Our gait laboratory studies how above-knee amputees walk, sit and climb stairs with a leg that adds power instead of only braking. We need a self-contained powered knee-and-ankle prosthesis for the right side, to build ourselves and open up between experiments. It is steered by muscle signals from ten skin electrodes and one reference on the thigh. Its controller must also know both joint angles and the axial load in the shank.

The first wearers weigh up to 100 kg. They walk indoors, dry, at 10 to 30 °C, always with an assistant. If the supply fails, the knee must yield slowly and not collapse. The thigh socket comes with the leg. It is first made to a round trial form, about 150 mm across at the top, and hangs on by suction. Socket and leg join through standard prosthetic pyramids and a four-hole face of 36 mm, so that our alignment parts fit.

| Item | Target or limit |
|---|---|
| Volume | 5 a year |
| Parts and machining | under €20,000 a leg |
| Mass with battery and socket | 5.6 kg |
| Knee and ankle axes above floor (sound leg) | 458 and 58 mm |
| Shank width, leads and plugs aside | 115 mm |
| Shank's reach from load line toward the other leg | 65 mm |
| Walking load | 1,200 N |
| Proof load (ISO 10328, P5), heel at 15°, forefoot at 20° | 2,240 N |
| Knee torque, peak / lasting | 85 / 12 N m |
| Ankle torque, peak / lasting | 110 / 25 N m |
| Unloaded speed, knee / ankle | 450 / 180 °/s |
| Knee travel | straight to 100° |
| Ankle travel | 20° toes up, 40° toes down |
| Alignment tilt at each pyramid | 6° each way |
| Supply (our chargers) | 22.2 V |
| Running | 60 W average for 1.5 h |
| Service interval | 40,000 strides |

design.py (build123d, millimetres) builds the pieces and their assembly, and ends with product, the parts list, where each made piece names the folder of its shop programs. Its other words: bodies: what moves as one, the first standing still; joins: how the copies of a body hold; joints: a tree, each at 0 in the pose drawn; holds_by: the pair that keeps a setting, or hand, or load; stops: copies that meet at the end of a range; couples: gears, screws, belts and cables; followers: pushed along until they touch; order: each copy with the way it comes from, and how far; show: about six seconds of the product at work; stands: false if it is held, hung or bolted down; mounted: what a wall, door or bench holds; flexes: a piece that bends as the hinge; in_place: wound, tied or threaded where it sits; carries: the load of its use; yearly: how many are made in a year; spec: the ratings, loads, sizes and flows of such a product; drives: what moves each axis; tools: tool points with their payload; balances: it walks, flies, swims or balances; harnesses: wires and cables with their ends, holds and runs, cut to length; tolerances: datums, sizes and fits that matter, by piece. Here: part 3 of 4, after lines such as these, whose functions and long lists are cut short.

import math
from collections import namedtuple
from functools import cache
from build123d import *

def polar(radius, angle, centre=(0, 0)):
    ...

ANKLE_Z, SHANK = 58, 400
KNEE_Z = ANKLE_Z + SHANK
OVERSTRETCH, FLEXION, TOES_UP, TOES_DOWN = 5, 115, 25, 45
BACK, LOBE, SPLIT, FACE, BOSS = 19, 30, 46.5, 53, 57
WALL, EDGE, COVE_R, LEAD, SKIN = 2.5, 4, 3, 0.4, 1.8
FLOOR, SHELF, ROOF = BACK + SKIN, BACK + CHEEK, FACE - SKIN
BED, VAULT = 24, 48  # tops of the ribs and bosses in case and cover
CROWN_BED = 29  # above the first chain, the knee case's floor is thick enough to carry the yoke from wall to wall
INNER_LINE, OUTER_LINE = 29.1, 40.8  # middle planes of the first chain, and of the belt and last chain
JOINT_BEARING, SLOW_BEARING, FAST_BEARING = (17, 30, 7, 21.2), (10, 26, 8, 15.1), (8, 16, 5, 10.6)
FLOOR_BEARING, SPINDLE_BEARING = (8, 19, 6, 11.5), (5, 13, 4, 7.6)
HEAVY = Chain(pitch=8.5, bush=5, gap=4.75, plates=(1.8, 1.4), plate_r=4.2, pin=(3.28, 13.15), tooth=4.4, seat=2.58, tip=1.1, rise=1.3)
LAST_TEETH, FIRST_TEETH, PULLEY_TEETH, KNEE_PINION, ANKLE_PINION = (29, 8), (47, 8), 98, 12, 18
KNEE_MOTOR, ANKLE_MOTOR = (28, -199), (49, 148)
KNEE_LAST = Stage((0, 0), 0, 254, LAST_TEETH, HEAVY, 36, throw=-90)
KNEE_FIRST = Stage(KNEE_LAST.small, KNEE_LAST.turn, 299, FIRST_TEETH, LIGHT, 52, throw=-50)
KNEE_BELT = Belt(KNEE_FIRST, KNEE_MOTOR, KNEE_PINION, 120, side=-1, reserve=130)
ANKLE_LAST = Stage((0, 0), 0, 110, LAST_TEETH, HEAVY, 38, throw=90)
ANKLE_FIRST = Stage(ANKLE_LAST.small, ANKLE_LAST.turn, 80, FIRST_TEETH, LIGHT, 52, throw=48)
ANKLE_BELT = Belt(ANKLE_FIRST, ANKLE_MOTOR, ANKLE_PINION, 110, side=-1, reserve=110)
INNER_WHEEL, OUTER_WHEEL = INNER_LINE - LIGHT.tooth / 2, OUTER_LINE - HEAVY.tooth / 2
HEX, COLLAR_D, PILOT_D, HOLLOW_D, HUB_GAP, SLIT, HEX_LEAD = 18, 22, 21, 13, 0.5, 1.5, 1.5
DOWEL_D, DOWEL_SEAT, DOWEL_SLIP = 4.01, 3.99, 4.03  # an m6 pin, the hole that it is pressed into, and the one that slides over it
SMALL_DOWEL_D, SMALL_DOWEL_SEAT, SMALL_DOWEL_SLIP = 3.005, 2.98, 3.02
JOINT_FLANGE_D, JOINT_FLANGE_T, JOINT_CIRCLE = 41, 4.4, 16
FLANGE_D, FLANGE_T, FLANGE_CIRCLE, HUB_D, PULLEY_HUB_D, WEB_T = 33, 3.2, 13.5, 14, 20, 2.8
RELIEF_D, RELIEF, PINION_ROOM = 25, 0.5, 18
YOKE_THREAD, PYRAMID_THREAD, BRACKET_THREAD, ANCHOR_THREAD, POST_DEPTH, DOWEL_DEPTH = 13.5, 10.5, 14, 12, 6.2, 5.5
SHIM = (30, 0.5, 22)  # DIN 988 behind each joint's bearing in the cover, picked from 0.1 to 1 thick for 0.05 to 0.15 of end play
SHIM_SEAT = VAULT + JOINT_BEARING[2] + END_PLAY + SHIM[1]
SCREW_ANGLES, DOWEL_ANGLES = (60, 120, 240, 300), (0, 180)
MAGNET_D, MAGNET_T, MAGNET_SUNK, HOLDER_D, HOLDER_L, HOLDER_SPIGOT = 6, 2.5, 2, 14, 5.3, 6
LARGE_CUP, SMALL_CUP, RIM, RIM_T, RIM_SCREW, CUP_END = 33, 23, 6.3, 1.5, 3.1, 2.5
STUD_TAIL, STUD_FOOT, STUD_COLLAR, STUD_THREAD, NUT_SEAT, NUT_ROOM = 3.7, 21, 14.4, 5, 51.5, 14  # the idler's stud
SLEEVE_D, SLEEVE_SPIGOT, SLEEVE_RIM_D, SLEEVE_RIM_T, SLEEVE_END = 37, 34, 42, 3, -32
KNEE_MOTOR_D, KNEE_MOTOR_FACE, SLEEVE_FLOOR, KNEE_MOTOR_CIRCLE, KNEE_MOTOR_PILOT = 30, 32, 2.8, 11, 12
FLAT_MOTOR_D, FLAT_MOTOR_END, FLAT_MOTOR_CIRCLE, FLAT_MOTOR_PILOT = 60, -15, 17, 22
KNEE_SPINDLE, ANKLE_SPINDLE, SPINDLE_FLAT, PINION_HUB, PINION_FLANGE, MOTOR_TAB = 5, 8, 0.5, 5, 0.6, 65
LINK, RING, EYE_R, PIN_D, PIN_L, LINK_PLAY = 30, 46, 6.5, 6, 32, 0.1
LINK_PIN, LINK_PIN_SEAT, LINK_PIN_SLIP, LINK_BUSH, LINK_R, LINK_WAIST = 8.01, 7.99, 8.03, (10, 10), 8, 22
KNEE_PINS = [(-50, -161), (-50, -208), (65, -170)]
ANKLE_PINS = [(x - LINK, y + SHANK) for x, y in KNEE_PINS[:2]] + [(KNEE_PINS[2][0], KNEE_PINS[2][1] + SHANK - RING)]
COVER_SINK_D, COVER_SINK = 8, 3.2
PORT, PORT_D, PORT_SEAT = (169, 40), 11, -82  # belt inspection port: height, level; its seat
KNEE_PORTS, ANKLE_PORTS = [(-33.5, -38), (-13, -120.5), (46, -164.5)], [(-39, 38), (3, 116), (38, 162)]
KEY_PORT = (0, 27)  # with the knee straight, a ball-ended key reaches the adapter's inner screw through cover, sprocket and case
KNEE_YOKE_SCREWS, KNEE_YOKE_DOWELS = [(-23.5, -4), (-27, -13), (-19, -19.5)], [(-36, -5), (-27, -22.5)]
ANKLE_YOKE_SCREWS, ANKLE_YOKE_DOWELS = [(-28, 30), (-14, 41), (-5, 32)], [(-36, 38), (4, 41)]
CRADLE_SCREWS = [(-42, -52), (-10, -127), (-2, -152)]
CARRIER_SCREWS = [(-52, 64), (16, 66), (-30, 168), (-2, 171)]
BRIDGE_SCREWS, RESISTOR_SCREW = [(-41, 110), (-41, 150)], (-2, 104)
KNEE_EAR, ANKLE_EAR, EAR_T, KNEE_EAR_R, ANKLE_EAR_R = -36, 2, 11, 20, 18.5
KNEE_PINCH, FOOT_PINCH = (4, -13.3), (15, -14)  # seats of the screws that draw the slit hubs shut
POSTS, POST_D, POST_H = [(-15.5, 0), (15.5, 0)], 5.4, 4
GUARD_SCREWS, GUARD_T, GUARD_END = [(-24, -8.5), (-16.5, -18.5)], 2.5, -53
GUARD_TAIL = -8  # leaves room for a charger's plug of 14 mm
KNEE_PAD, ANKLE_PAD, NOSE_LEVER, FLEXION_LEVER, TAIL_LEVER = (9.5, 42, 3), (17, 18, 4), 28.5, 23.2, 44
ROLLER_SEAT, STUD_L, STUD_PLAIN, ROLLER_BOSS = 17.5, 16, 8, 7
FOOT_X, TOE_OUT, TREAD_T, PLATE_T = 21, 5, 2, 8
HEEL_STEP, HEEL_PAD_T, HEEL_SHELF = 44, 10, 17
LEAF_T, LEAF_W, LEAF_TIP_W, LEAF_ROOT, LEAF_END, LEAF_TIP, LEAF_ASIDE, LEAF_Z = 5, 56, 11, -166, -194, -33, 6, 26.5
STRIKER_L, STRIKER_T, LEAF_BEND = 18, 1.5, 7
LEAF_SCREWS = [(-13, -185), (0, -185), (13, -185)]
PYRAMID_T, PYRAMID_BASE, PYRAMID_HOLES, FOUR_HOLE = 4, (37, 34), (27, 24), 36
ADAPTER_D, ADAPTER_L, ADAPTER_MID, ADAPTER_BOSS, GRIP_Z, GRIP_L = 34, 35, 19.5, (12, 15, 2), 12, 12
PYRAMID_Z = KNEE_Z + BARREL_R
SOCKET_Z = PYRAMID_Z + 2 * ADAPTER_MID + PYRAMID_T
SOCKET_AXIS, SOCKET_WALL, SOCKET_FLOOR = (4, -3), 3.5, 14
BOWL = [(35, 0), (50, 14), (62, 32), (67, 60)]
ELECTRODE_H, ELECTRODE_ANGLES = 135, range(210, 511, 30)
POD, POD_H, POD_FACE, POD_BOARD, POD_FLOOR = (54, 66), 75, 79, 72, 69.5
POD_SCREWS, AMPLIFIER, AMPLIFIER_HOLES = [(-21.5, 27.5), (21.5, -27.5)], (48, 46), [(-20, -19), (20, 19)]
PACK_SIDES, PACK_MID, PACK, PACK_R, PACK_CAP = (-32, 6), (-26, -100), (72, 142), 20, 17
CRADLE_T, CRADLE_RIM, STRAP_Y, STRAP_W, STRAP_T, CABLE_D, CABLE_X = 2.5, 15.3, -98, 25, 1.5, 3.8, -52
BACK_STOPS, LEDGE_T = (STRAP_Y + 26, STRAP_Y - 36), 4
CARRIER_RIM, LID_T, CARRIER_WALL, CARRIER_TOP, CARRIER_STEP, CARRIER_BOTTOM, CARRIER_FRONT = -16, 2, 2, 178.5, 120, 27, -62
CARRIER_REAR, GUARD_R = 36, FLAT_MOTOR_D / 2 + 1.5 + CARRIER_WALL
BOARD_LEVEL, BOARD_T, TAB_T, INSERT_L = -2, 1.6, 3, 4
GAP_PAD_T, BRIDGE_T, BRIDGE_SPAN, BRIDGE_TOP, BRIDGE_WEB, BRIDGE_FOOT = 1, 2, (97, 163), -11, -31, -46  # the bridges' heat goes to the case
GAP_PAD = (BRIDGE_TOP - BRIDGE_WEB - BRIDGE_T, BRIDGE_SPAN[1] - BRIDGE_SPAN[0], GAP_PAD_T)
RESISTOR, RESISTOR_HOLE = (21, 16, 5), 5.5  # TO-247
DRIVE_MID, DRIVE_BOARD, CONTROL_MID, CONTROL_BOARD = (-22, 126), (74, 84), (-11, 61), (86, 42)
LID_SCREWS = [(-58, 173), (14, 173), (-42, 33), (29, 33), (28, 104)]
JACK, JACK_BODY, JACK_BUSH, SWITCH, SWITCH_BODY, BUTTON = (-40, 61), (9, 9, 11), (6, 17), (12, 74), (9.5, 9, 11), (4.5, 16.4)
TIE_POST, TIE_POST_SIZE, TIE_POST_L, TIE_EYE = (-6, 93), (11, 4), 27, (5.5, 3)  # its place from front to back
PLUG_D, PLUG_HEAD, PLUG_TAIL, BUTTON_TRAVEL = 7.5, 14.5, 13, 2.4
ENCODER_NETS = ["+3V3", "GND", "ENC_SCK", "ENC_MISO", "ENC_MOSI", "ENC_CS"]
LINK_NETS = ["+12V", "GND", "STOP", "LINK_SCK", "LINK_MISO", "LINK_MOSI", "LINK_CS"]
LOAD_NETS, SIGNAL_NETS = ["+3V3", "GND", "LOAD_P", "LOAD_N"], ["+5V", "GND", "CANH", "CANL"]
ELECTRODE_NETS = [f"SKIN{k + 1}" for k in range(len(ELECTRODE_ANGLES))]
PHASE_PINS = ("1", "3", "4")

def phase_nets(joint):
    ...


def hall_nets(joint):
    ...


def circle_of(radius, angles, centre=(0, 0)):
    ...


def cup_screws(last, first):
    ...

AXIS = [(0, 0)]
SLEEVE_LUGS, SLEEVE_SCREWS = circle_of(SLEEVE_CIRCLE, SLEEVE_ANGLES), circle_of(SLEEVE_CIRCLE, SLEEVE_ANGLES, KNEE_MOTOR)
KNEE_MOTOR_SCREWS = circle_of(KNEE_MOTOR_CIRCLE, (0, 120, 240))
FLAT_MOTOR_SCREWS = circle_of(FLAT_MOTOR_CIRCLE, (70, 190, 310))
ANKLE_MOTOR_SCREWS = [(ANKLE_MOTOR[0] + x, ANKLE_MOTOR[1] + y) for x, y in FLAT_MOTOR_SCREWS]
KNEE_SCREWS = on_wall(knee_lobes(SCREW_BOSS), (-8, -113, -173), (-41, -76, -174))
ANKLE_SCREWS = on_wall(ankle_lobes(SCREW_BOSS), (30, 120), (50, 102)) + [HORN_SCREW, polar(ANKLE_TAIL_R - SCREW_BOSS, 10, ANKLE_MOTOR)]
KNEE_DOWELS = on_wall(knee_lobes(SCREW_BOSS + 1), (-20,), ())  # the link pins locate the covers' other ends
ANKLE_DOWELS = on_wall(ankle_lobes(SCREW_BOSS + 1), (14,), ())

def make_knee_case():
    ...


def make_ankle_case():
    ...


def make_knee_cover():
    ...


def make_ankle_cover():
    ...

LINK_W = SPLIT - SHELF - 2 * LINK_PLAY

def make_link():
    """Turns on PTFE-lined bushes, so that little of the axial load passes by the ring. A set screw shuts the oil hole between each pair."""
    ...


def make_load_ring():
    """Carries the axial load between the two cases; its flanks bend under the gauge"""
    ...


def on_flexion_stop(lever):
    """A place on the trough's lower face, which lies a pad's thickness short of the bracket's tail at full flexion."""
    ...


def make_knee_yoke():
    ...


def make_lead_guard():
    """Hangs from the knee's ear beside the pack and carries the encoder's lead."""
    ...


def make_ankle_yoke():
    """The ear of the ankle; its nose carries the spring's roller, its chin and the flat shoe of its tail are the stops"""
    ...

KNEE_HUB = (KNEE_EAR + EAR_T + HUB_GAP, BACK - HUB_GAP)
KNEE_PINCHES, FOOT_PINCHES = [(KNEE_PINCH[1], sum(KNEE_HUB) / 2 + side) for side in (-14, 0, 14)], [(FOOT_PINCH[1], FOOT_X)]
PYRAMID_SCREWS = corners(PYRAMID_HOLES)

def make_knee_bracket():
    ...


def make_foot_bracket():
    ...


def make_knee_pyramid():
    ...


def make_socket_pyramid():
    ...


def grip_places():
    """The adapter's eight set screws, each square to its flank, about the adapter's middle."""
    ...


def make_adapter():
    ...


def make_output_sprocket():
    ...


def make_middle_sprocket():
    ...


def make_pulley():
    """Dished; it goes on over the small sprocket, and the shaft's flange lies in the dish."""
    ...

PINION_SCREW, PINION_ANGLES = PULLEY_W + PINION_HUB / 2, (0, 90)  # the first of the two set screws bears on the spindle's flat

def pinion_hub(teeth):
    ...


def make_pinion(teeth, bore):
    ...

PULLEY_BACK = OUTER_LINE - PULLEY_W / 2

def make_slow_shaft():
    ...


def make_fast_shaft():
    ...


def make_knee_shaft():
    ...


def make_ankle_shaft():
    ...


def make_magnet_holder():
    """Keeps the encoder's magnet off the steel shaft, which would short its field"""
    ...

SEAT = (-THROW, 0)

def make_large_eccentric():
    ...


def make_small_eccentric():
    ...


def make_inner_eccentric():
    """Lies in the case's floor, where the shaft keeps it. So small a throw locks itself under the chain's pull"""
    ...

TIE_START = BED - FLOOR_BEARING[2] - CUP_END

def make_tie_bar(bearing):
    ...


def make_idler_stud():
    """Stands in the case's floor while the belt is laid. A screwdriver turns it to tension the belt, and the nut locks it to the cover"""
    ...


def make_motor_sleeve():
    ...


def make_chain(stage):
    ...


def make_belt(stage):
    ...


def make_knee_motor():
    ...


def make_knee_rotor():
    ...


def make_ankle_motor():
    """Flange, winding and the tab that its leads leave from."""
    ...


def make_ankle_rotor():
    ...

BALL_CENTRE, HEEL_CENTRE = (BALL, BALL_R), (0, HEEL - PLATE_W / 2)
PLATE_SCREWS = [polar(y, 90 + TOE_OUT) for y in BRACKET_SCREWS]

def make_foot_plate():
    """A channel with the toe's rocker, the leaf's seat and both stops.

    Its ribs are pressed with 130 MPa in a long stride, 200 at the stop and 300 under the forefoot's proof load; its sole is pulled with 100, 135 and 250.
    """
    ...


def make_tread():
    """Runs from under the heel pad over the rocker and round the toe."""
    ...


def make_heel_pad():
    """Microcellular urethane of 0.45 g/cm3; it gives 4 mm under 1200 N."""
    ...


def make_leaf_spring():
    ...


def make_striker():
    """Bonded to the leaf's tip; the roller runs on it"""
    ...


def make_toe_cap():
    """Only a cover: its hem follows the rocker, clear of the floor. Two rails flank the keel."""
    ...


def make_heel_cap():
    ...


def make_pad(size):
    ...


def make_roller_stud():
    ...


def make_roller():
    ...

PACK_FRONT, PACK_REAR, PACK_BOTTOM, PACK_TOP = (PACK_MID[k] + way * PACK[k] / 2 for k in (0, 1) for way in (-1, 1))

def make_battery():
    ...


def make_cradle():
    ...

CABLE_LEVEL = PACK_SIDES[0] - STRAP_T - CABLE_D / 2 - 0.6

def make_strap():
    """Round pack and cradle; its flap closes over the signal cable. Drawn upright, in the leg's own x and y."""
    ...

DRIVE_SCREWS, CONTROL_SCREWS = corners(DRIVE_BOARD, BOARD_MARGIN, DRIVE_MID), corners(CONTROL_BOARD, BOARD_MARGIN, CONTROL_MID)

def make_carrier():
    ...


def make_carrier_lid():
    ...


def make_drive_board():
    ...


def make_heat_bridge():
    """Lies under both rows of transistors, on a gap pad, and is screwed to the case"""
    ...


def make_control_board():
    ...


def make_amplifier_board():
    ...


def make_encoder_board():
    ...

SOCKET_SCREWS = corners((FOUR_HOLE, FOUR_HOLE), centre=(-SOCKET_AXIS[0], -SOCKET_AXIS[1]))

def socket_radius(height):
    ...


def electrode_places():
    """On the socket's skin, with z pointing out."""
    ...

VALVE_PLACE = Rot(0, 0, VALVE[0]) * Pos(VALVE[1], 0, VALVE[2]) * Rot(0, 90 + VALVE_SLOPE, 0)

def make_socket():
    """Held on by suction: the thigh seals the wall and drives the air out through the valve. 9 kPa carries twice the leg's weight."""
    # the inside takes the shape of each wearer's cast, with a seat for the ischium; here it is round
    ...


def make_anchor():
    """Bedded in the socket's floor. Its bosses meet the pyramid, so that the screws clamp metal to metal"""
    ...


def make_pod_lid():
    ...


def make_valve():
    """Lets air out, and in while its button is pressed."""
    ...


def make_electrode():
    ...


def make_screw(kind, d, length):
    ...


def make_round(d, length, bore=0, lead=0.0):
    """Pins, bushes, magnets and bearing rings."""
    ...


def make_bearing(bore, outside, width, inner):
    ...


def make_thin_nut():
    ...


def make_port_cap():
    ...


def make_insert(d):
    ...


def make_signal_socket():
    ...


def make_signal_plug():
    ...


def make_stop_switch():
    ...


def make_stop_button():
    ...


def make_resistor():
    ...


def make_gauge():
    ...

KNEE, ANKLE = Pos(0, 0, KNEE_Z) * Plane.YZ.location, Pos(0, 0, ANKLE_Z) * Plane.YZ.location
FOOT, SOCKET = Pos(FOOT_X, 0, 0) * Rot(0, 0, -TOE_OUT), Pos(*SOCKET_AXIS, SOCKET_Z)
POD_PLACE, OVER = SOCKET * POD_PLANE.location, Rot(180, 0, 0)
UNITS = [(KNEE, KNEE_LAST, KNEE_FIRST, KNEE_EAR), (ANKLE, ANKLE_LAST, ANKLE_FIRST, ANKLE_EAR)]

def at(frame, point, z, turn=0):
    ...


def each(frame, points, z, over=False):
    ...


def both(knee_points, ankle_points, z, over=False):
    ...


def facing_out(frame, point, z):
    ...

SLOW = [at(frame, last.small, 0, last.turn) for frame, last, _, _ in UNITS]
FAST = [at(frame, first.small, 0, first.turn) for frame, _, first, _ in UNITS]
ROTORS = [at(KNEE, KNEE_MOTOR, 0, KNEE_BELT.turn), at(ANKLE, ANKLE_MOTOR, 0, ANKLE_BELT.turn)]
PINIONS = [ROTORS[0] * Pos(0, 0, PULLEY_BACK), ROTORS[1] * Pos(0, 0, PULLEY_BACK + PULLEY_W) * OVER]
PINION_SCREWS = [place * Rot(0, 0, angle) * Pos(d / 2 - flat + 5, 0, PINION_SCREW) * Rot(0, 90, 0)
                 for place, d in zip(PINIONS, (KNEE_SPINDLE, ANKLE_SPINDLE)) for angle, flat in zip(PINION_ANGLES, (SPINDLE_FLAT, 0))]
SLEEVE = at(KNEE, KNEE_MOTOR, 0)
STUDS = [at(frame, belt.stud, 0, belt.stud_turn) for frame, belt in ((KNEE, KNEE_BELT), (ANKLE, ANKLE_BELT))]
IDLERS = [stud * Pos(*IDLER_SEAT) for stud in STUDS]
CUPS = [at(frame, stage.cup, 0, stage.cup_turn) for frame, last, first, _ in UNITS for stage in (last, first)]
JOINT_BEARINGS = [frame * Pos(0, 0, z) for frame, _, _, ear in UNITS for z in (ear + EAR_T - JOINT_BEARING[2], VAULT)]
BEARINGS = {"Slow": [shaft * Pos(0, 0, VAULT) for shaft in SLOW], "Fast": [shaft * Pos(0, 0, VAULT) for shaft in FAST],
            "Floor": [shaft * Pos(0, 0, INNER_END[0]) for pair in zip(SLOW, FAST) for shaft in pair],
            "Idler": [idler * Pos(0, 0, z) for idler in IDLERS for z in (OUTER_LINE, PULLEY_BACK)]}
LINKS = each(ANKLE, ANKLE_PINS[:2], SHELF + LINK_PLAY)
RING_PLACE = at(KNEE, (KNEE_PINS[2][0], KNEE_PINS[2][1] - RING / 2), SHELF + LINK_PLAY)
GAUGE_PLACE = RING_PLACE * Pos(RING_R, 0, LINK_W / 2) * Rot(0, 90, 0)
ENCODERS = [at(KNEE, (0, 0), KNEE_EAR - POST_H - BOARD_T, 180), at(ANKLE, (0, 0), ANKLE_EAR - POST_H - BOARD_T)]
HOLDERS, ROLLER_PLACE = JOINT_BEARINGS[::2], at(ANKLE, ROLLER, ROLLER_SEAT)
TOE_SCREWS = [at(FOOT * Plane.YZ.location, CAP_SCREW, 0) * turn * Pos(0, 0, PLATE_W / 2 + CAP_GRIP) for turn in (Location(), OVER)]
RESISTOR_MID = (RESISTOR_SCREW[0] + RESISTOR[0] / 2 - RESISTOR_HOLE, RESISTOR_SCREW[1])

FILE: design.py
JACK_MOUTH, SWITCH_PLACE = facing_out(ANKLE, JACK, BOARD_LEVEL - BOARD_T - JACK_BUSH[1]), facing_out(ANKLE, SWITCH, BOARD_LEVEL - BOARD_T)
INLINE = Plane((-70, -31, 496), z_dir=(-2, 1, -2)).location


def knee_pad(point, facing):
    return KNEE * Plane((*point, sum(KNEE_HUB) / 2), (*polar(1, facing - 90), 0), (*polar(1, facing), 0)).location


if __name__ == "__main__":
    link, output_sprocket, middle_sprocket, pulley = make_link(), make_output_sprocket(), make_middle_sprocket(), make_pulley()
    slow_shaft, fast_shaft, large_eccentric, small_eccentric = make_slow_shaft(), make_fast_shaft(), make_large_eccentric(), make_small_eccentric()
    knee_stop, magnet_holder, encoder_board, electrode = make_pad(KNEE_PAD), make_magnet_holder(), make_encoder_board(), make_electrode()
    inner_eccentric, idler_stud, nut, slow_tie, fast_tie = make_inner_eccentric(), make_idler_stud(), make_thin_nut(), make_tie_bar(SLOW_BEARING), make_tie_bar(FAST_BEARING)
    joint_rings, slow_rings, fast_rings, floor_rings, idler_rings, spindle_rings = (
        make_bearing(*sizes) for sizes in (JOINT_BEARING, SLOW_BEARING, FAST_BEARING, FLOOR_BEARING, FAST_BEARING, SPINDLE_BEARING))
    insert, small_insert, dowel, small_dowel = make_insert(3), make_insert(2.5), make_round(DOWEL_D, 10, lead=LEAD), make_round(SMALL_DOWEL_D, 6, lead=0.3)
    link_bush, port_cap = make_round(LINK_BUSH[0] + 0.03, LINK_BUSH[1], LINK_PIN + 0.03, 0.3), make_port_cap()
    assembly = Compound(children=[
        SOCKET * make_socket(),  # Socket-1
        SOCKET * VALVE_PLACE * make_valve(),  # Suction valve-1
        *[SOCKET * place * electrode for place in electrode_places()],  # Electrode
        *[place * small_insert for place in each(POD_PLACE, AMPLIFIER_HOLES, POD_BOARD) + each(POD_PLACE, POD_SCREWS, POD_FACE)],  # Pod insert
        POD_PLACE * Pos(0, 0, POD_BOARD) * make_amplifier_board(),  # Amplifier board-1
        POD_PLACE * Pos(0, 0, POD_FACE) * make_pod_lid(),  # Pod lid-1
        *[place * make_screw("button", 2.5, 6) for place in each(POD_PLACE, AMPLIFIER_HOLES, POD_BOARD + BOARD_T) + each(POD_PLACE, POD_SCREWS, POD_FACE + LID_T)],  # Pod screw
        Pos(0, 0, SOCKET_Z + SOCKET_FLOOR) * OVER * make_anchor(),  # Socket anchor-1
        Pos(0, 0, SOCKET_Z - PYRAMID_T) * OVER * make_socket_pyramid(),  # Socket pyramid-1
        *[place * make_screw("sunk", 6, 12) for place in each(SOCKET, SOCKET_SCREWS, -PYRAMID_T, True)],  # Socket screw
        Pos(0, 0, PYRAMID_Z + ADAPTER_MID) * make_adapter(),  # Double adapter-1
        *[Pos(0, 0, PYRAMID_Z + ADAPTER_MID) * place * make_screw("set", 8, GRIP_L) for place in grip_places()],  # Adapter set screw
        Pos(0, 0, PYRAMID_Z) * make_knee_pyramid(),  # Knee pyramid-1
        *[place * make_screw("sunk", 4, 12) for place in each(Location(), PYRAMID_SCREWS, PYRAMID_Z)],  # Pyramid screw
        KNEE * make_knee_bracket(),  # Knee bracket-1
        *[place * make_screw("cap", 3, 12) for place in each(KNEE * Plane.YZ.location, KNEE_PINCHES, KNEE_PINCH[0])],  # Knee pinch screw
        KNEE * make_knee_shaft(),  # Knee shaft-1
        KNEE * make_knee_case(),  # Knee case-1
        KNEE * make_knee_cover(),  # Knee cover-1
        KNEE * make_knee_yoke(),  # Knee yoke-1
        knee_pad((-NOSE_LEVER, 0), 90) * knee_stop,  # Knee stop pad-1
        knee_pad(on_flexion_stop(FLEXION_LEVER), 90 - FLEXION) * knee_stop,  # Knee stop pad-2
        KNEE * Pos(0, 0, KNEE_EAR - GUARD_T) * make_lead_guard(),  # Lead guard-1
        *[place * make_screw("button", 2.5, 6) for place in each(KNEE, GUARD_SCREWS, KNEE_EAR - GUARD_T, True)],  # Guard screw
        ANKLE * make_ankle_case(),  # Ankle case-1
        ANKLE * make_ankle_cover(),  # Ankle cover-1
        ANKLE * make_ankle_yoke(),  # Ankle yoke-1
        ANKLE * make_ankle_shaft(),  # Ankle shaft-1
        ANKLE * Pos(PORT_SEAT, *PORT) * Rot(0, -90, 0) * make_screw("button", 6, 6),  # Port screw-1
        *[place * port_cap for place in both([*KNEE_PORTS, KEY_PORT], ANKLE_PORTS, FACE) + each(KNEE, [KEY_PORT], LOBE, True)],  # Port cap
        *[place * make_screw("cap", 3, 10) for place in both(KNEE_SCREWS, ANKLE_SCREWS, FACE - COVER_SINK)],  # Cover screw

        *[place * dowel for place in both(KNEE_DOWELS, ANKLE_DOWELS, SPLIT - 7)],  # Cover dowel
        at(KNEE, KNEE_YOKE_SCREWS[0], CROWN_BED) * make_screw("cap", 4, 20),  # Upper yoke screw-1
        *[place * make_screw("sunk", 4, 16) for place in both(KNEE_YOKE_SCREWS[1:], ANKLE_YOKE_SCREWS, BED)],  # Yoke screw
        *[place * dowel for place in both(KNEE_YOKE_DOWELS, ANKLE_YOKE_DOWELS, BACK - DOWEL_DEPTH + RELIEF)],  # Yoke dowel
        *[place * link for place in LINKS],  # Link
        *[place * Pos(x, 0, z) * link_bush for place in LINKS for z in (0, LINK_W - LINK_BUSH[1]) for x in (0, LINK)],  # Link bush
        RING_PLACE * make_load_ring(),  # Load ring-1
        GAUGE_PLACE * make_gauge(),  # Strain gauge-1
        *[place * make_round(LINK_PIN, PIN_L, lead=0.6) for place in both(KNEE_PINS[:2], ANKLE_PINS[:2], (BACK + FACE - PIN_L) / 2)],  # Link pin
        *[place * make_round(PIN_D, PIN_L, lead=0.6) for place in both(KNEE_PINS[2:], ANKLE_PINS[2:], (BACK + FACE - PIN_L) / 2)],  # Ring pin
        *[place * Pos(x, 0, LINK_W / 2) * Rot(0, a, 0) * Pos(0, 0, LINK_R + 0.1) * make_screw("set", 4, 3) for place in LINKS for x, a in ((0, -90), (LINK, 90))],  # Link set screw
        *[place * make_round(SHIM[0] - 0.1, *SHIM[1:]) for place in both(AXIS, AXIS, SHIM_SEAT - SHIM[1])],  # Joint shim
        *[place * joint_rings[0] for place in JOINT_BEARINGS],  # Joint bearing inner ring
        *[place * joint_rings[1] for place in JOINT_BEARINGS],  # Joint bearing outer ring
        *[place * magnet_holder for place in HOLDERS],  # Magnet holder
        *[place * Pos(0, 0, MAGNET_SUNK - HOLDER_L - MAGNET_T) * make_round(MAGNET_D, MAGNET_T, lead=0.15) for place in HOLDERS],  # Encoder magnet
        *[place * encoder_board for place in ENCODERS],  # Encoder board
        *[place * make_screw("button", 2.5, 6) for card in ENCODERS for place in each(card, POSTS, 0, True)],  # Encoder screw
        *[frame * Pos(0, 0, OUTER_WHEEL) * output_sprocket for frame in (KNEE, ANKLE)],  # Output sprocket
        *[place * make_screw("button", 4, 8) for frame in (KNEE, ANKLE) for place in each(frame, circle_of(JOINT_CIRCLE, SCREW_ANGLES), OUTER_WHEEL + HEAVY.tooth)],  # Output screw
        *[place * dowel for frame in (KNEE, ANKLE) for place in each(frame, circle_of(JOINT_CIRCLE, DOWEL_ANGLES), OUTER_WHEEL - JOINT_FLANGE_T)],  # Output dowel
        *[place * slow_shaft for place in SLOW],  # Slow shaft
        *[place * Pos(0, 0, INNER_WHEEL) * middle_sprocket for place in SLOW],  # Middle sprocket
        *[place * make_screw("button", 3, 6) for shaft in SLOW for place in each(shaft, circle_of(FLANGE_CIRCLE, SCREW_ANGLES), INNER_WHEEL, True)],  # Sprocket screw
        *[place * small_dowel for shaft in SLOW for place in each(shaft, circle_of(FLANGE_CIRCLE, DOWEL_ANGLES), INNER_WHEEL)],  # Sprocket dowel
        *[place * slow_rings[0] for place in BEARINGS["Slow"]],  # Slow bearing inner ring
        *[place * slow_rings[1] for place in BEARINGS["Slow"]],  # Slow bearing outer ring
        *[place * Pos(0, 0, VAULT) * large_eccentric for place in CUPS[::2]],  # Large eccentric
        *[at(place, SEAT, TIE_START) * slow_tie for place in CUPS[::2]],  # Slow tie bar
        *[place * fast_shaft for place in FAST],  # Fast shaft
        *[place * Pos(0, 0, PULLEY_BACK) * pulley for place in FAST],  # Pulley
        *[place * make_screw("button", 3, 6) for shaft in FAST for place in each(shaft, circle_of(FLANGE_CIRCLE, SCREW_ANGLES), PULLEY_BACK, True)],  # Pulley screw
        *[place * small_dowel for shaft in FAST for place in each(shaft, circle_of(FLANGE_CIRCLE, DOWEL_ANGLES[:1]), PULLEY_BACK)],  # Pulley dowel
        *[place * fast_rings[0] for place in BEARINGS["Fast"]],  # Fast bearing inner ring
        *[place * fast_rings[1] for place in BEARINGS["Fast"]],  # Fast bearing outer ring
        *[place * Pos(0, 0, VAULT) * small_eccentric for place in CUPS[1::2]],  # Small eccentric
        *[at(place, SEAT, TIE_START) * fast_tie for place in CUPS[1::2]],  # Fast tie bar
        *[place * floor_rings[0] for place in BEARINGS["Floor"]],  # Floor bearing inner ring
        *[place * floor_rings[1] for place in BEARINGS["Floor"]],  # Floor bearing outer ring
        *[place * Pos(0, 0, BED) * OVER * inner_eccentric for place in CUPS],  # Inner eccentric
        *[place * make_screw("button", 3, 6) for frame, last, first, _ in UNITS for place in each(frame, cup_screws(last, first), FACE + RIM_T)],  # Rim screw
        *[place * idler_stud for place in STUDS],  # Idler stud
        *[place * idler_rings[0] for place in BEARINGS["Idler"]],  # Idler bearing inner ring
        *[place * idler_rings[1] for place in BEARINGS["Idler"]],  # Idler bearing outer ring
        *[place * Pos(0, 0, NUT_SEAT) * nut for place in STUDS],  # Idler nut
        KNEE * Pos(0, 0, OUTER_LINE) * make_chain(KNEE_LAST),  # Knee output chain-1
        KNEE * Pos(0, 0, INNER_LINE) * make_chain(KNEE_FIRST),  # Knee middle chain-1
        KNEE * Pos(0, 0, OUTER_LINE) * make_belt(KNEE_BELT),  # Knee belt-1
        ANKLE * Pos(0, 0, OUTER_LINE) * make_chain(ANKLE_LAST),  # Ankle output chain-1
        ANKLE * Pos(0, 0, INNER_LINE) * make_chain(ANKLE_FIRST),  # Ankle middle chain-1
        ANKLE * Pos(0, 0, OUTER_LINE) * make_belt(ANKLE_BELT),  # Ankle belt-1
        SLEEVE * make_motor_sleeve(),  # Motor sleeve-1
        *[place * make_screw("cap", 3, 8) for place in each(KNEE, SLEEVE_SCREWS, BACK - SLEEVE_RIM_T, True)],  # Sleeve screw
        SLEEVE * make_knee_motor(),  # Knee motor-1
        *[place * make_screw("sunk", 3, 8) for place in each(SLEEVE, KNEE_MOTOR_SCREWS, KNEE_MOTOR_FACE + SLEEVE_FLOOR)],  # Knee motor screw
        SLEEVE * Pos(0, 0, ROOF) * spindle_rings[0],  # Spindle bearing inner ring-1
        SLEEVE * Pos(0, 0, ROOF) * spindle_rings[1],  # Spindle bearing outer ring-1
        ROTORS[0] * make_knee_rotor(),  # Knee rotor-1
        PINIONS[0] * make_pinion(KNEE_PINION, KNEE_SPINDLE),  # Knee pinion-1
        at(ANKLE, ANKLE_MOTOR, 0) * make_ankle_motor(),  # Ankle motor-1
        *[place * make_screw("cap", 4, 10) for place in each(ANKLE, ANKLE_MOTOR_SCREWS, BED)],  # Ankle motor screw
        ROTORS[1] * make_ankle_rotor(),  # Ankle rotor-1
        PINIONS[1] * make_pinion(ANKLE_PINION, ANKLE_SPINDLE),  # Ankle pinion-1
        *[place * make_screw("set", 3, 5) for place in PINION_SCREWS],  # Pinion set screw
        KNEE * make_cradle(),  # Battery cradle-1
        *[place * make_screw("button", 3, 8) for place in each(KNEE, CRADLE_SCREWS, BACK - TAB_T, True)],  # Cradle screw
        KNEE * make_battery(),  # Battery-1
        Pos(0, 0, KNEE_Z + STRAP_Y) * make_strap(),  # Strap-1
        ANKLE * make_carrier(),  # Electronics carrier-1
        *[place * make_screw("button", 3, 8) for place in each(ANKLE, CARRIER_SCREWS, BACK - TAB_T, True)],  # Carrier screw
        *[place * insert for place in each(ANKLE, DRIVE_SCREWS + CONTROL_SCREWS, BOARD_LEVEL, True) + each(ANKLE, LID_SCREWS, CARRIER_RIM, True)],  # Insert
        ANKLE * make_heat_bridge(),  # Heat bridge-1
        *[place * make_screw("button", 3, 6) for place in each(ANKLE, BRIDGE_SCREWS, BACK - BRIDGE_T, True)],  # Bridge screw
        at(ANKLE, ((BRIDGE_TOP + BRIDGE_WEB + BRIDGE_T) / 2, sum(BRIDGE_SPAN) / 2), BOARD_LEVEL) * make_pad(GAP_PAD),  # Gap pad-1
        at(ANKLE, RESISTOR_MID, BACK - RESISTOR[2]) * make_resistor(),  # Brake resistor-1
        at(ANKLE, RESISTOR_SCREW, BACK - RESISTOR[2]) * OVER * make_screw("button", 3, 10),  # Resistor screw-1
        facing_out(ANKLE, DRIVE_MID, BOARD_LEVEL) * make_drive_board(),  # Drive board-1
        facing_out(ANKLE, CONTROL_MID, BOARD_LEVEL) * make_control_board(),  # Control board-1
        *[place * make_screw("button", 3, 6) for place in each(ANKLE, DRIVE_SCREWS + CONTROL_SCREWS, BOARD_LEVEL - BOARD_T, True)],  # Board screw
        JACK_MOUTH * make_signal_socket(),  # Signal socket-1
        JACK_MOUTH * make_signal_plug(),  # Signal plug-1
        SWITCH_PLACE * make_stop_switch(),  # Stop switch-1
        SWITCH_PLACE * make_stop_button(),  # Stop button-1
        ANKLE * make_carrier_lid(),  # Carrier lid-1
        *[place * make_screw("button", 3, 6) for place in each(ANKLE, LID_SCREWS, CARRIER_RIM - LID_T, True)],  # Lid screw
        ROLLER_PLACE * make_roller_stud(),  # Roller stud-1
        ROLLER_PLACE * make_roller(),  # Spring roller-1
        ANKLE * make_foot_bracket(),  # Foot bracket-1
        at(ANKLE * Plane.YZ.location, FOOT_PINCHES[0], FOOT_PINCH[0]) * make_screw("cap", 5, 30),  # Ankle pinch screw-1
        FOOT * make_foot_plate(),  # Foot plate-1
        *[place * make_screw("sunk", 6, 18) for place in each(FOOT, PLATE_SCREWS, TREAD_T, True)],  # Foot screw
        FOOT * make_tread(),  # Sole tread-1
        FOOT * Pos(0, 0, TREAD_T) * make_heel_pad(),  # Heel pad-1
        FOOT * Pos(0, 0, LEAF_Z) * make_leaf_spring(),  # Leaf spring-1
        FOOT * Pos(LEAF_ASIDE, LEAF_TIP - 1 - STRIKER_L / 2, LEAF_Z + LEAF_T) * make_striker(),  # Striker plate-1
        *[place * make_screw("button", 6, 12) for place in each(FOOT, LEAF_SCREWS, LEAF_Z + LEAF_T)],  # Leaf screw
        Pos(BACK - ANKLE_PAD[0] / 2, TAIL_LEVER, HEEL_SHELF) * make_pad(ANKLE_PAD),  # Ankle stop pad-1
        FOOT * Pos(*HEEL_CENTRE) * make_heel_cap(),  # Heel cap-1
        FOOT * make_toe_cap(),  # Toe cap-1
        *[place * make_screw("button", 3, 8) for place in TOE_SCREWS],  # Toe screw
    ])


# ---------------------------------------------------------------- product
def copies(name, first, last=None):
    return [f"{name}-{k}" for k in range(first, (last or first) + 1)]


def share(name, count, unit):
    """The copies that belong to the knee (unit 0) or to the ankle (unit 1)."""
    return copies(name, unit * count + 1, (unit + 1) * count)


def rings(kind, k):
    return [f"{kind} bearing inner ring-{k}", f"{kind} bearing outer ring-{k}"]


def put(names, way=None, travel=40):
    step = {"put": [names] if isinstance(names, str) else names}
    return {**step, "from": list(way), "travel": travel} if way else step


def group(name, *steps):
    return {"group": name, "steps": list(steps)}


def made(folder, material, finish):
    return {"folder": folder, "material": material, "finish": finish}


def tapped(points, d, pitch, face, depth):
    return [{"male": False, "d": d, "pitch": pitch, "from": [*p, face], "to": [*p, face - depth]} for p in points]


def spot(place):
    return [round(v, 2) for v in place.position]


def outward(place):
    return [round(v, 4) for v in Plane(place).z_dir]


MEDIAL, LATERAL, UP, DOWN, FRONT, REAR = (1, 0, 0), (-1, 0, 0), (0, 0, 1), (0, 0, -1), (0, -1, 0), (0, 1, 0)
ALLOY, STEEL, BRIGHT, BLACK = "aluminium 7075-T6", "alloy steel 42CrMo4", "aluminium", "black plastic"
KNEE_MOTOR_NAME = "brushless motor, 4-pole, 30 x 64 mm, 24 V 200 W, 16000 rpm, 0.095 N m, with Hall sensors and end cap"
ANKLE_MOTOR_NAME = "flat brushless motor, 60 x 38 mm, 24 V 100 W, 4200 rpm, 0.29 N m, with Hall sensors"
ROLLER_NAME = "stud cam follower 16 x 11 mm, M6, needle rollers, sealed"
SWITCH_NAME = "latching push switch, two poles, 32 V 0.2 A, for circuit boards"
JOINTS = ("Knee", "Ankle")


def case_steps(u):
    """A case with its yoke, its inner cups and its motor."""
    joint = JOINTS[u]
    steps = [put(f"{joint} case-1"), put(share("Yoke dowel", 2, u), LATERAL), put([f"Cover dowel-{u + 1}", *share("Link pin", 2, u)], MEDIAL),
             group(f"{joint} fork", put(f"{joint} yoke-1"), put(rings("Joint", 2 * u + 1), MEDIAL, 60),
                   *([put(["Roller stud-1", "Spring roller-1"], MEDIAL)] if u else [put("Knee stop pad-1", UP), put("Knee stop pad-2", REAR)])),
             put(f"@{joint} fork", LATERAL), put(copies("Yoke screw", 3, 5) if u else ["Upper yoke screw-1", *copies("Yoke screw", 1, 2)], MEDIAL),
             put(share("Inner eccentric", 2, u), MEDIAL)]
    motor = [put([f"{joint} motor-1", f"{joint} rotor-1"])]
    motor += [] if u else [put("Motor sleeve-1", MEDIAL, 90), put(copies("Knee motor screw", 1, 3), MEDIAL)]
    motor += [put(f"{joint} pinion-1", MEDIAL), *[put(f"Pinion set screw-{k + 1}", outward(PINION_SCREWS[k])) for k in (2 * u, 2 * u + 1)]]
    return steps + [group(f"{joint} motor", *motor), put(f"@{joint} motor", LATERAL, 50),
                    put(copies("Ankle motor screw", 1, 3), MEDIAL) if u else put(copies("Sleeve screw", 1, 3), LATERAL, 70)]


def train_steps(u):
    """Both chains are closed round their sprockets on the bench, and the three shafts go into the case together, with the cups turned slack."""
    # a chain is closed with a pressed link; the endless belt is slipped on slack
    joint, k = JOINTS[u], u + 1
    return [group(f"{joint} train",
                  put(f"Slow shaft-{k}"), put(share("Sprocket dowel", 2, u), LATERAL), put(f"Middle sprocket-{k}", LATERAL), put(share("Sprocket screw", 4, u), LATERAL),
                  put(rings("Floor", 2 * k - 1), LATERAL), put(rings("Slow", k), MEDIAL),
                  group(f"{joint} fast wheel", put(f"Fast shaft-{k}"), put(f"Pulley dowel-{k}", LATERAL), put(f"Pulley-{k}", LATERAL),
                        put(share("Pulley screw", 4, u), LATERAL), put(rings("Floor", 2 * k), LATERAL), put(rings("Fast", k), MEDIAL)),
                  put(f"@{joint} fast wheel", MEDIAL), {"put": [f"{joint} middle chain-1"], "in_place": "threaded"},
                  group(f"{joint} output", put(f"{joint} shaft-1"), put(f"Magnet holder-{k}", LATERAL), put(f"Encoder magnet-{k}", LATERAL), put(share("Output dowel", 2, u), MEDIAL),
                        put(f"Output sprocket-{k}", MEDIAL), put(share("Output screw", 4, u), MEDIAL), put(rings("Joint", 2 * k), MEDIAL)),
                  put(f"@{joint} output", MEDIAL, 100), {"put": [f"{joint} output chain-1"], "in_place": "threaded"}),
            put("Foot bracket-1" if u else "@knee head", DOWN if u else UP, 70), put(f"@{joint} train", MEDIAL, 100),
            put("Ankle pinch screw-1" if u else copies("Knee pinch screw", 1, 3), REAR, 60),
            group(f"{joint} idler", put(f"Idler stud-{k}"), put(rings("Idler", 2 * k - 1), LATERAL), put(rings("Idler", 2 * k), LATERAL)),
            put(f"@{joint} idler", MEDIAL), {"put": [f"{joint} belt-1"], "in_place": "wound"}]


def cover_steps(u):
    """Chains and belt are then tensioned from this side, from the joint back to the motor."""
    joint, k = JOINTS[u], u + 1
    steps = [group(f"{joint} lid", put(f"{joint} cover-1"), put(f"Joint shim-{k}", LATERAL), *([] if u else [put(rings("Spindle", 1), LATERAL)])), put(f"@{joint} lid", MEDIAL)]
    for size, shaft in (("Large", "Slow"), ("Small", "Fast")):
        steps += [group(f"{joint} {size.lower()} cup", put(f"{size} eccentric-{k}"), put(f"{shaft} tie bar-{k}", LATERAL)), put(f"@{joint} {size.lower()} cup", MEDIAL, 50)]
    return steps + [put(names, MEDIAL) for names in (share("Cover screw", 6, u), share("Rim screw", 4, u), f"Idler nut-{k}")]


def joint_tolerances(joint, ear, dowels, pins, yoke_dowels):
    """The pins that locate a cover, and the faces that set its shaft's end play: they add up to 0.4 either way, which the shim takes."""
    located = lambda points, z: [{"at": [*p, z], "position": 0.03} for p in points]
    beside = lambda points: (points[0][0] + DOWEL_D - 1, points[0][1])
    seat, shoulder = (JOINT_BEARING[1] / 2 - 1, 0), (PILOT_D / 2 - 1, 0)
    faces = {"case": [(beside(yoke_dowels), BACK), (beside(dowels), SPLIT)], "cover": [(beside(dowels), SPLIT), (seat, SHIM_SEAT)],
             "yoke": [(beside(yoke_dowels), BACK), (seat, ear + EAR_T - JOINT_BEARING[2])], "shaft": [(shoulder, ear + EAR_T), (shoulder, VAULT)]}
    rounds = {"case": located(dowels, SPLIT - 2) + located(pins[:2], SHELF - 2), "cover": located(dowels + pins[:2], SPLIT + 2)}
    return {f"{joint} {piece}": {"general": "ISO 2768-mK", "features": [*rounds.get(piece, []), *({"at": [*p, z], "place": 0.05} for p, z in places)]}
            for piece, places in faces.items()}


def output_copies(u):
    # the inner ring in the ear is a sliding fit, and only friction turns it with its shaft
    return [f"{JOINTS[u]} shaft-1", *share("Output sprocket", 1, u), *share("Output screw", 4, u), *share("Output dowel", 2, u),
            *share("Joint bearing inner ring", 2, u), *share("Magnet holder", 1, u), *share("Encoder magnet", 1, u)]


def train_bodies(u):
    joint, k = JOINTS[u].lower(), u + 1
    return {f"{joint} slow shaft": [f"Slow shaft-{k}", f"Middle sprocket-{k}", *share("Sprocket screw", 4, u), *share("Sprocket dowel", 2, u), rings("Slow", k)[0], rings("Floor", 2 * k - 1)[0]],
            f"{joint} fast shaft": [f"Fast shaft-{k}", f"Pulley-{k}", *share("Pulley screw", 4, u), f"Pulley dowel-{k}", rings("Fast", k)[0], rings("Floor", 2 * k)[0]],
            f"{joint} rotor": [f"{JOINTS[u]} rotor-1", f"{JOINTS[u]} pinion-1", *share("Pinion set screw", 2, u), *([] if u else rings("Spindle", 1)[:1])],
            f"{joint} idler": share("Idler bearing outer ring", 2, u)}


def train_joints(u):
    return [{"name": name, "type": "hinge", "on": "shank", "moves": name, "at": list((place * Pos(0, 0, OUTER_LINE)).position), "axis": MEDIAL}
            for name, place in zip(train_bodies(u), (SLOW[u], FAST[u], ROTORS[u], IDLERS[u]))]


def train_couples(u):
    joint, k, (slow, fast, rotor, idler) = JOINTS[u], u + 1, train_bodies(u)
    return [{"follows": slow, "drive": joint.lower(), "between": [f"Slow shaft-{k}", f"Output sprocket-{k}"], "belt": f"{joint} output chain-1"},
            {"follows": fast, "drive": slow, "between": [f"Fast shaft-{k}", f"Middle sprocket-{k}"], "belt": f"{joint} middle chain-1"},
            {"follows": rotor, "drive": fast, "between": [f"{joint} pinion-1", f"Pulley-{k}"], "belt": f"{joint} belt-1"},
            {"follows": idler, "drive": fast, "between": [rings("Idler", 2 * k)[1], f"Pulley-{k}"], "belt": f"{joint} belt-1", "crossed": True}]


# Rails: battery 22.2 V through a slow 16 A fuse to both bridges, and on through 6.3 A to the brake resistor; 12 V 0.6 A on the drive board for gate drivers,
#   Hall sensors and the control board; 5 V 0.6 A on the control board, 0.2 A of it fused for the amplifier; 3.3 V on each board.
# Knee: motor on drive J2, its Hall sensors J4 (5 ways), joint encoder J6. Ankle: motor on drive J3, its Hall sensors J5 (8 ways), joint encoder on control J2. Load ring: control J3.
# Peak torque takes 40 A at the knee and 20 A at the ankle, for half a second; the wires list the rms of that on stairs, 16 A and 9 A.
# Above 26 V a chopper burns the braking energy in the resistor on the ankle case, drive J8: up to 140 W, against 50 W on the way downstairs.
# Electrodes: amplifier J2, then CAN over the socket lead and the signal cable.
# The stop switch, or a broken board link, parts the gate drivers from the processor: both motors are cut off the battery and shorted, which damps the joints.
# Without any supply a normally-on short on the drive board lies across the knee's phases, so that the knee yields slowly. A sounder warns of a low pack.
def on_socket(angle, height, out, radius=None):
    return [*polar((radius or socket_radius(height)) + out, angle, SOCKET_AXIS), SOCKET_Z + height]


def plug(card, ref, **more):
    return {"board": card, "ref": ref, **more}


def leads(copy, point, out, row, pitch):
    return {"on": copy, "by": "lead", "at": list(point), "out": list(out), "row": list(row), "pitch": pitch}


def taped(copy, point, along):
    return {"by": "tape", "on": copy, "at": list(point), "along": list(along)}


def harness(name, after, a, b, way, nets, wires, amps, pins=None, laid=None, **holds):
    """From end a to end b, a wire for each net."""
    run = ["a", *way, "b"]
    return {"name": name, "after": after, "ends": {"a": a, "b": b}, "holds": holds, "runs": [{"via": run, **laid} if laid else run],
            "wires": [[net, f"a.{k + 1}", f"b.{pins[k] if pins else k + 1}", wire, amps] for k, (net, wire) in enumerate(zip(nets, wires))]}


def sized(size, colours):
    return [f"{size} {colour}" for colour in colours.split()]


def on_tab(along):
    return BACK - 5, *polar(along, MOTOR_TAB + 90, polar(FLAT_MOTOR_D / 2 + 5, MOTOR_TAB, (ANKLE_MOTOR[0], ANKLE_Z + ANKLE_MOTOR[1])))


def electrode_harness():
    """Taped round the socket both ways from the pod, with a branch up to each electrode."""
    count, belt = len(ELECTRODE_ANGLES), ELECTRODE_H - 12
    ends, holds, runs = {"pod": plug("Amplifier board-1", "J2")}, {"top": taped("Socket-1", on_socket(180, belt - 3, 1.6), UP)}, [["pod", 21, "top"]]
    for way, row in ((1, range(count // 2 + 1)), (-1, range(count - 1, count // 2, -1))):
        last = "top"
        for k in row:
            angle = ELECTRODE_ANGLES[k]
            ends[f"e{k}"] = leads(f"Electrode-{k + 1}", on_socket(angle, ELECTRODE_H, 1), (*polar(1, angle - way * 55), 0), UP, 1)
            holds[f"t{k}"] = taped("Socket-1", on_socket(angle - way * 15, belt + 6, 1.3), (*polar(1, angle + way * 90), 0))
            runs += [[last, 24 if last == "top" else 41, f"t{k}"], [f"t{k}", 22, f"e{k}"]]
            last = f"t{k}"
    return {"name": "Electrode leads", "after": "Pod screw-1", "ends": ends, "holds": holds, "runs": runs,
            "wires": [[net, f"e{k}.1", f"pod.{k + 1}", "AWG30 black", 0.001] for k, net in enumerate(ELECTRODE_NETS)]}


DRIVE, CONTROL, CARRIER = "Drive board-1", "Control board-1", "Electronics carrier-1"
MOTOR_Y, MOTOR_Z, MOTOR_CAP, MOTOR_TIE = KNEE_MOTOR[0], KNEE_Z + KNEE_MOTOR[1], SLEEVE_END - 5, -2
GUARD_Y, GUARD_Z = ANKLE_MOTOR[0], ANKLE_Z + ANKLE_MOTOR[1]
TAB_OUT, TAB_ROW = (0, *polar(1, MOTOR_TAB)), (0, *polar(1, MOTOR_TAB + 90))
FINE_BLACK, HALL_WIRES = ["AWG30 black"] * 7, sized("AWG28", "red black orange yellow brown")
HARNESSES = [
    harness("Battery lead", "Strap-1", leads("Battery-1", (PACK_SIDES[0], PACK_MID[0], KNEE_Z + PACK_BOTTOM + 7), LATERAL, REAR, 4), plug(DRIVE, "J1"),
            [175, [-55, -25, 287], [-63, -20, 266], [-58, -6, 225], [-44, 12, 178], "post", 75, [-48, -34, 166], [-50, -45, 188]], ["BATT", "GND"], sized("AWG14 silicone", "red black"), 12,
            laid={"dressed": True}, post={"tie": "Carrier lid-1", "at": [CARRIER_RIM - LID_T - TIE_POST_L + TIE_EYE[1] / 2, TIE_POST[0], ANKLE_Z + TIE_POST[1] + 5.5], "along": FRONT}),
    harness("Knee motor leads", "Lid screw-1", leads("Knee motor-1", (MOTOR_CAP, MOTOR_Y - 14, MOTOR_Z), FRONT, UP, 3.8), plug(DRIVE, "J2"),
            [40, "tie", 226, [11, -12, 256], [13, -52, 247], [14, -68, 234], [15, -73, 210], [9, -73, 186], [-6, -72, 174], [-36, -69, 173], [-48, -58, 177]],
            phase_nets("knee"), sized("AWG14 silicone", "red black white"), 16, PHASE_PINS, laid={"dressed": True},
            tie={"tie": "Motor sleeve-1", "at": [MOTOR_TIE, MOTOR_Y - SLEEVE_D / 2 - 4, MOTOR_Z], "along": MEDIAL}),
    harness("Knee Hall leads", "Lid screw-1", leads("Knee motor-1", (MOTOR_CAP, MOTOR_Y, MOTOR_Z + 14), UP, MEDIAL, 1), plug(DRIVE, "J4"),
            [125, [-38, 14, 284], [-46, 6, 265], [-34, 6, 225], [-24, 10, 206]], hall_nets("knee"), HALL_WIRES, 0.03),
    harness("Ankle motor leads", "Lid screw-1", leads("Ankle motor-1", on_tab(4), TAB_OUT, TAB_ROW, 3), plug(DRIVE, "J3"),
            [38, [12, 58, 252], "top", 74, [-24, 36, 240], "lid", 62, [-34, -28, 223], [-40, -40, 217]], phase_nets("ankle"), sized("AWG16 silicone", "black black black"), 9, PHASE_PINS,
            laid={"cover": "twisted"}, top={"tie": "Motor sleeve-1", "at": [MOTOR_TIE, *polar(SLEEVE_D / 2 + 3.4, -35, (MOTOR_Y, MOTOR_Z))], "along": LATERAL},
            lid=taped("Carrier lid-1", (CARRIER_RIM - LID_T - 3.4, -4, ANKLE_Z + CARRIER_TOP - 7), FRONT)),
    harness("Ankle Hall leads", "Lid screw-1", leads("Ankle motor-1", on_tab(-6), TAB_OUT, TAB_ROW, 1), plug(DRIVE, "J5"),
            [32, [4, 73, 241], "top", 64, [-22, 62, 222], "lid", 34, [-22, 17, 191]], hall_nets("ankle"), HALL_WIRES, 0.03,
            top=taped(CARRIER, (-10, *polar(GUARD_R + 1.3, 55, (GUARD_Y, GUARD_Z))), LATERAL), lid=taped("Carrier lid-1", (CARRIER_RIM - LID_T - 1.3, 34, 192), FRONT)),
    harness("Knee encoder lead", "Cradle screw-1", plug("Encoder board-1", "J1"), plug(DRIVE, "J6"),
            [22, "guard", 65, [-37, 2, 407], [-33, 13, 403], [-12, 15, 400], "high", 63, "low", 178, [8, 14, 292], [15, -15, 277], [16, -66, 250], [12, -67, 232], "front", 40, [-24, -63, 222]],
            ENCODER_NETS, FINE_BLACK, 0.03,
            guard=taped("Lead guard-1", (KNEE_EAR - GUARD_T / 2, GUARD_TAIL + 7.4, KNEE_Z + GUARD_END + 11), DOWN),
            **{name: taped("Battery cradle-1", (-3, PACK_REAR + 4.3, KNEE_Z + y), DOWN) for name, y in zip(("high", "low"), BACK_STOPS)},
            front=taped(CARRIER, (-11.5, CARRIER_FRONT - 4.3, 226), LATERAL)),
    harness("Ankle encoder lead", "Board screw-1", plug("Encoder board-2", "J1", after="Encoder screw-1"), plug(CONTROL, "J2"), [27, [-2, 3, 88], [-5, 13, 90]], ENCODER_NETS, FINE_BLACK, 0.03),

    harness("Load ring lead", "Board screw-1", leads("Strain gauge-1", spot(GAUGE_PLACE * Pos(5, 0, 0.4)), (-0.8, 0.6, 0), UP, 1.2), plug(CONTROL, "J3"),
            [85, [10, 82, 258], "guard", 85, [-5, 72, 178], [-5, 48, 163], "rear", 37, [-5, 45, 128]], LOAD_NETS, FINE_BLACK, 0.01, laid={"cover": "twisted"},
            guard=taped(CARRIER, (-5, GUARD_Y + GUARD_R + 1.2, GUARD_Z), DOWN), rear=taped(CARRIER, (-5, CARRIER_REAR + 1.2, 146), DOWN)),
    harness("Brake lead", "Board screw-1", leads("Brake resistor-1", (BACK - RESISTOR[2] / 2, RESISTOR_MID[0] + RESISTOR[0] / 2, ANKLE_Z + RESISTOR_MID[1]), REAR, UP, 4), plug(DRIVE, "J8"),
            [44, [12, 26, 165], [2, 31, 170]], ["BRAKE", "VBRAKE"], sized("AWG20 silicone", "black red"), 3.3),
    harness("Board link", "Board screw-1", plug(DRIVE, "J7"), plug(CONTROL, "J1"), [27, [-19, -22, 137]], LINK_NETS, FINE_BLACK, 0.3),
    electrode_harness(),
    harness("Socket lead", "Strap-1", plug("Amplifier board-1", "J1"), {"by": "jack 4", "mates": "Signal cable.a", "at": spot(INLINE), "out": outward(INLINE * OVER)},
            [42, "side", 78, on_socket(258, 62, 2), on_socket(266, 48, 1), "front", 62], SIGNAL_NETS, FINE_BLACK, 0.15, laid={"cover": "sleeve"},
            side=taped("Socket-1", on_socket(228, POD_H - 3, 1.5), (*polar(1, 318), 0)), front=taped("Socket-1", on_socket(255, BOWL[2][1], 1.7, BOWL[2][0]), (-0.65, 0.45, -0.61))),
    {"name": "Signal cable", "after": "Signal plug-1",
     "ends": {"a": {"by": "jack 4", "mates": "Socket lead.b", "at": spot(INLINE), "out": outward(INLINE)},
              "b": {"on": "Signal socket-1", "drawn": "Signal plug-1", "by": "jack 4", "at": spot(JACK_MOUTH * Pos(0, PLUG_TAIL, PLUG_HEAD - PLUG_D / 2)), "out": UP}},
     "holds": {"strap": {"by": "Strap-1", "at": [CABLE_LEVEL, CABLE_X, KNEE_Z + STRAP_Y], "along": DOWN}},
     "runs": [["a", 178, [-109, -20, 445], [-92, -34, 417], [-55, -48, 402], "strap", 230, [-47, -50, 280], [-60, -46, 220], [-48, -43, 172], "b"]],
     "cables": [{"kind": "4x0.08 screened robot cable", "d": CABLE_D, "from": "a", "to": "b",
                 "cores": [[net, str(k), str(k), colour, 0.15] for k, (net, colour) in enumerate(zip(SIGNAL_NETS, ("red", "black", "white", "blue")), 1)]}]},
]

product = {
    "name": "Powered knee and ankle prosthesis (robotic leg)",
    "yearly": 5,
    "pieces": {
        "Knee case": made("knee_case", ALLOY, BRIGHT),
        "Knee cover": made("knee_cover", ALLOY, BRIGHT),
        "Knee yoke": made("knee_yoke", ALLOY, BRIGHT),
        "Knee bracket": made("knee_bracket", ALLOY, BRIGHT),
        "Knee pyramid": made("knee_pyramid", STEEL, "nickel"),
        "Lead guard": made("lead_guard", ALLOY, BRIGHT),
        "Ankle case": made("ankle_case", ALLOY, BRIGHT),
        "Ankle cover": made("ankle_cover", ALLOY, BRIGHT),
        "Ankle yoke": made("ankle_yoke", ALLOY, BRIGHT),
        "Foot bracket": made("foot_bracket", ALLOY, BRIGHT),
        "Link": made("link", ALLOY, BRIGHT),
        "Load ring": made("load_ring", ALLOY, BRIGHT),
        "Knee shaft": made("knee_shaft", STEEL, "blackened steel"),
        "Ankle shaft": made("ankle_shaft", STEEL, "blackened steel"),
        "Magnet holder": made("magnet_holder", ALLOY, BRIGHT),
        "Slow shaft": made("slow_shaft", STEEL, "steel"),
        "Fast shaft": made("fast_shaft", STEEL, "steel"),
        "Output sprocket": made("output_sprocket", STEEL, "steel"),
        "Middle sprocket": made("middle_sprocket", ALLOY, "grey anodised aluminium"),
        "Pulley": made("pulley", ALLOY, BRIGHT),
        "Large eccentric": made("large_eccentric", ALLOY, BRIGHT),
        "Small eccentric": made("small_eccentric", ALLOY, BRIGHT),
        "Inner eccentric": made("inner_eccentric", ALLOY, BRIGHT),
        "Slow tie bar": made("slow_tie_bar", "stainless steel 303", "stainless steel"),
        "Fast tie bar": made("fast_tie_bar", "stainless steel 303", "stainless steel"),
        "Idler stud": made("idler_stud", "stainless steel 303", "stainless steel"),
        "Heat bridge": made("heat_bridge", "aluminium 5052-H32", "black anodised aluminium"),
        "Motor sleeve": made("motor_sleeve", "aluminium 6061-T6", "polished aluminium"),
        "Foot plate": made("foot_plate", ALLOY, "black anodised aluminium"),
        "Leaf spring": made("leaf_spring", "spring steel", "blackened steel"),
        "Striker plate": made("striker_plate", "spring steel", "blackened steel"),
        "Sole tread": made("sole_tread", "rubber", "black rubber"),
        "Heel pad": made("heel_pad", "foam", "#d8d2bd plastic"),
        "Knee stop pad": made("knee_stop_pad", "TPU", "black rubber"),  # 95 Shore A
        "Ankle stop pad": made("ankle_stop_pad", "TPU", "black rubber"),
        "Heel cap": made("heel_cap", "PA12", BLACK),
        "Toe cap": made("toe_cap", "PA12", BLACK),
        "Battery cradle": made("battery_cradle", "PA12", "#77756c plastic"),
        "Electronics carrier": made("carrier", "PA12", BLACK),
        "Carrier lid": made("carrier_lid", "PA12", BLACK),
        "Socket": made("socket", "PA12", "black paint"),
        "Socket anchor": made("socket_anchor", ALLOY, BRIGHT),
        "Pod lid": made("pod_lid", "PA12", BLACK),
        "Drive board": made("drive_board", "FR4", "green plastic"),
        "Control board": made("control_board", "FR4", "green plastic"),
        "Amplifier board": made("amplifier_board", "FR4", "green plastic"),
        "Encoder board": made("encoder_board", "FR4", BLACK),
        "Knee motor": {"bought": KNEE_MOTOR_NAME, "finish": "black paint", "material": "steel", "grams": 230, "threads": tapped(KNEE_MOTOR_SCREWS, 3, 0.5, KNEE_MOTOR_FACE, 7)},
        "Knee rotor": {"bought": KNEE_MOTOR_NAME, "finish": "steel", "material": "steel", "grams": 80},
        "Ankle motor": {"bought": ANKLE_MOTOR_NAME, "finish": "black paint", "material": "steel", "grams": 300, "threads": tapped(FLAT_MOTOR_SCREWS, 4, 0.7, BACK, 7.5)},
        "Ankle rotor": {"bought": ANKLE_MOTOR_NAME, "finish": "steel", "material": "steel", "grams": 170},
        **{f"{joint} pinion": {"bought": f"timing pulley HTD 3M, {teeth} teeth, 9 mm belt, flanged, bore {bore}, two set screws", "finish": BRIGHT, "material": "aluminium", "grams": grams,
                               "threads": [{"male": False, "d": 3, "pitch": 0.5, "from": [*polar(pinion_hub(teeth) / 2, a), PINION_SCREW], "to": [*polar(bore / 2, a), PINION_SCREW]}
                                           for a in PINION_ANGLES]}
           for joint, teeth, bore, grams in (("Knee", KNEE_PINION, KNEE_SPINDLE, 4), ("Ankle", ANKLE_PINION, ANKLE_SPINDLE, 7))},
        "Knee output chain": {"bought": "roller chain ISO 10190 270H, 8.5 mm pitch, 36 links", "finish": "blackened steel", "material": "steel", "grams": 132},
        "Ankle output chain": {"bought": "roller chain ISO 10190 270H, 8.5 mm pitch, 38 links", "finish": "blackened steel", "material": "steel", "grams": 139},
        **{f"{joint} middle chain": {"bought": "roller chain ANSI 25H, 52 links", "finish": "blackened steel", "material": "steel", "grams": 56} for joint in JOINTS},
        "Knee belt": {"bought": "toothed belt HTD 360-3M-9, 3 mm pitch, 9 mm wide", "finish": "black rubber", "material": "rubber", "grams": 9},
        "Ankle belt": {"bought": "toothed belt HTD 330-3M-9, 3 mm pitch, 9 mm wide", "finish": "black rubber", "material": "rubber", "grams": 8},
        **{f"{kind} bearing {ring} ring": {"bought": f"BEARING {size}"} for ring in ("inner", "outer")
           for kind, size in (("Joint", 6903), ("Slow", 6000), ("Fast", 688), ("Floor", 698), ("Idler", 688), ("Spindle", 695))},
        "Link bush": {"bought": "PTFE-lined wrapped bush ISO 3547, 8 x 10 x 10", "finish": "steel", "material": "steel", "grams": 2.1},
        "Joint shim": {"bought": "shim ring DIN 988, 22 x 30 x 0.5", "finish": "steel", "material": "steel", "grams": 1.3},
        "Port cap": {"bought": "push-in rubber blanking plug for a 10 mm hole", "finish": "grey rubber", "material": "rubber", "grams": 0.4},
        "Roller stud": {"bought": ROLLER_NAME, "finish": "steel", "material": "steel", "grams": 8, "threads": [{"male": True, "d": 6, "pitch": 1, "from": [0, 0, -STUD_PLAIN], "to": [0, 0, -STUD_L]}]},
        "Spring roller": {"bought": ROLLER_NAME, "finish": "steel", "material": "steel", "grams": 11},
        "Encoder magnet": {"bought": "MAGNET 6x2.5"},  # magnetised across its diameter
        "Strain gauge": {"bought": "full-bridge foil strain gauge, 350 ohm, with leads", "finish": "#b06a20 plastic", "material": "plastic", "grams": 0.1},
        "Battery": {"bought": "lithium polymer battery pack 6S, 22.2 V 5 Ah, hard case, with protection circuit, thermistor, charging socket and on-off button", "finish": BLACK, "material": "plastic", "grams": 700},
        **{name: {"bought": SWITCH_NAME, "finish": BLACK, "material": "plastic", "grams": 0.7} for name in ("Stop switch", "Stop button")},
        **{name: {"bought": f"3.5 mm four-pole jack {kind}", "finish": BLACK, "material": "plastic", "grams": 3} for name, kind in (
            ("Signal socket", "socket, upright, for circuit boards"), ("Signal plug", "plug, right-angled"))},
        "Brake resistor": {"bought": "thick-film brake resistor TO-247, 4.7 ohm 100 W, with leads", "finish": BLACK, "material": "plastic", "grams": 6},
        "Gap pad": {"bought": "thermal gap pad 66 x 18 x 1.3 mm, 3 W/m K, self-adhesive", "finish": "grey rubber", "material": "silicone", "grams": 3.5},  # drawn as squeezed
        "Suction valve": {"bought": "prosthetic suction valve, one-way, with release button", "finish": "#4a4438 plastic", "material": "plastic", "grams": 2},
        "Strap": {"bought": "hook-and-loop strap, 25 mm wide", "finish": "black fabric", "material": "fabric", "grams": 8},
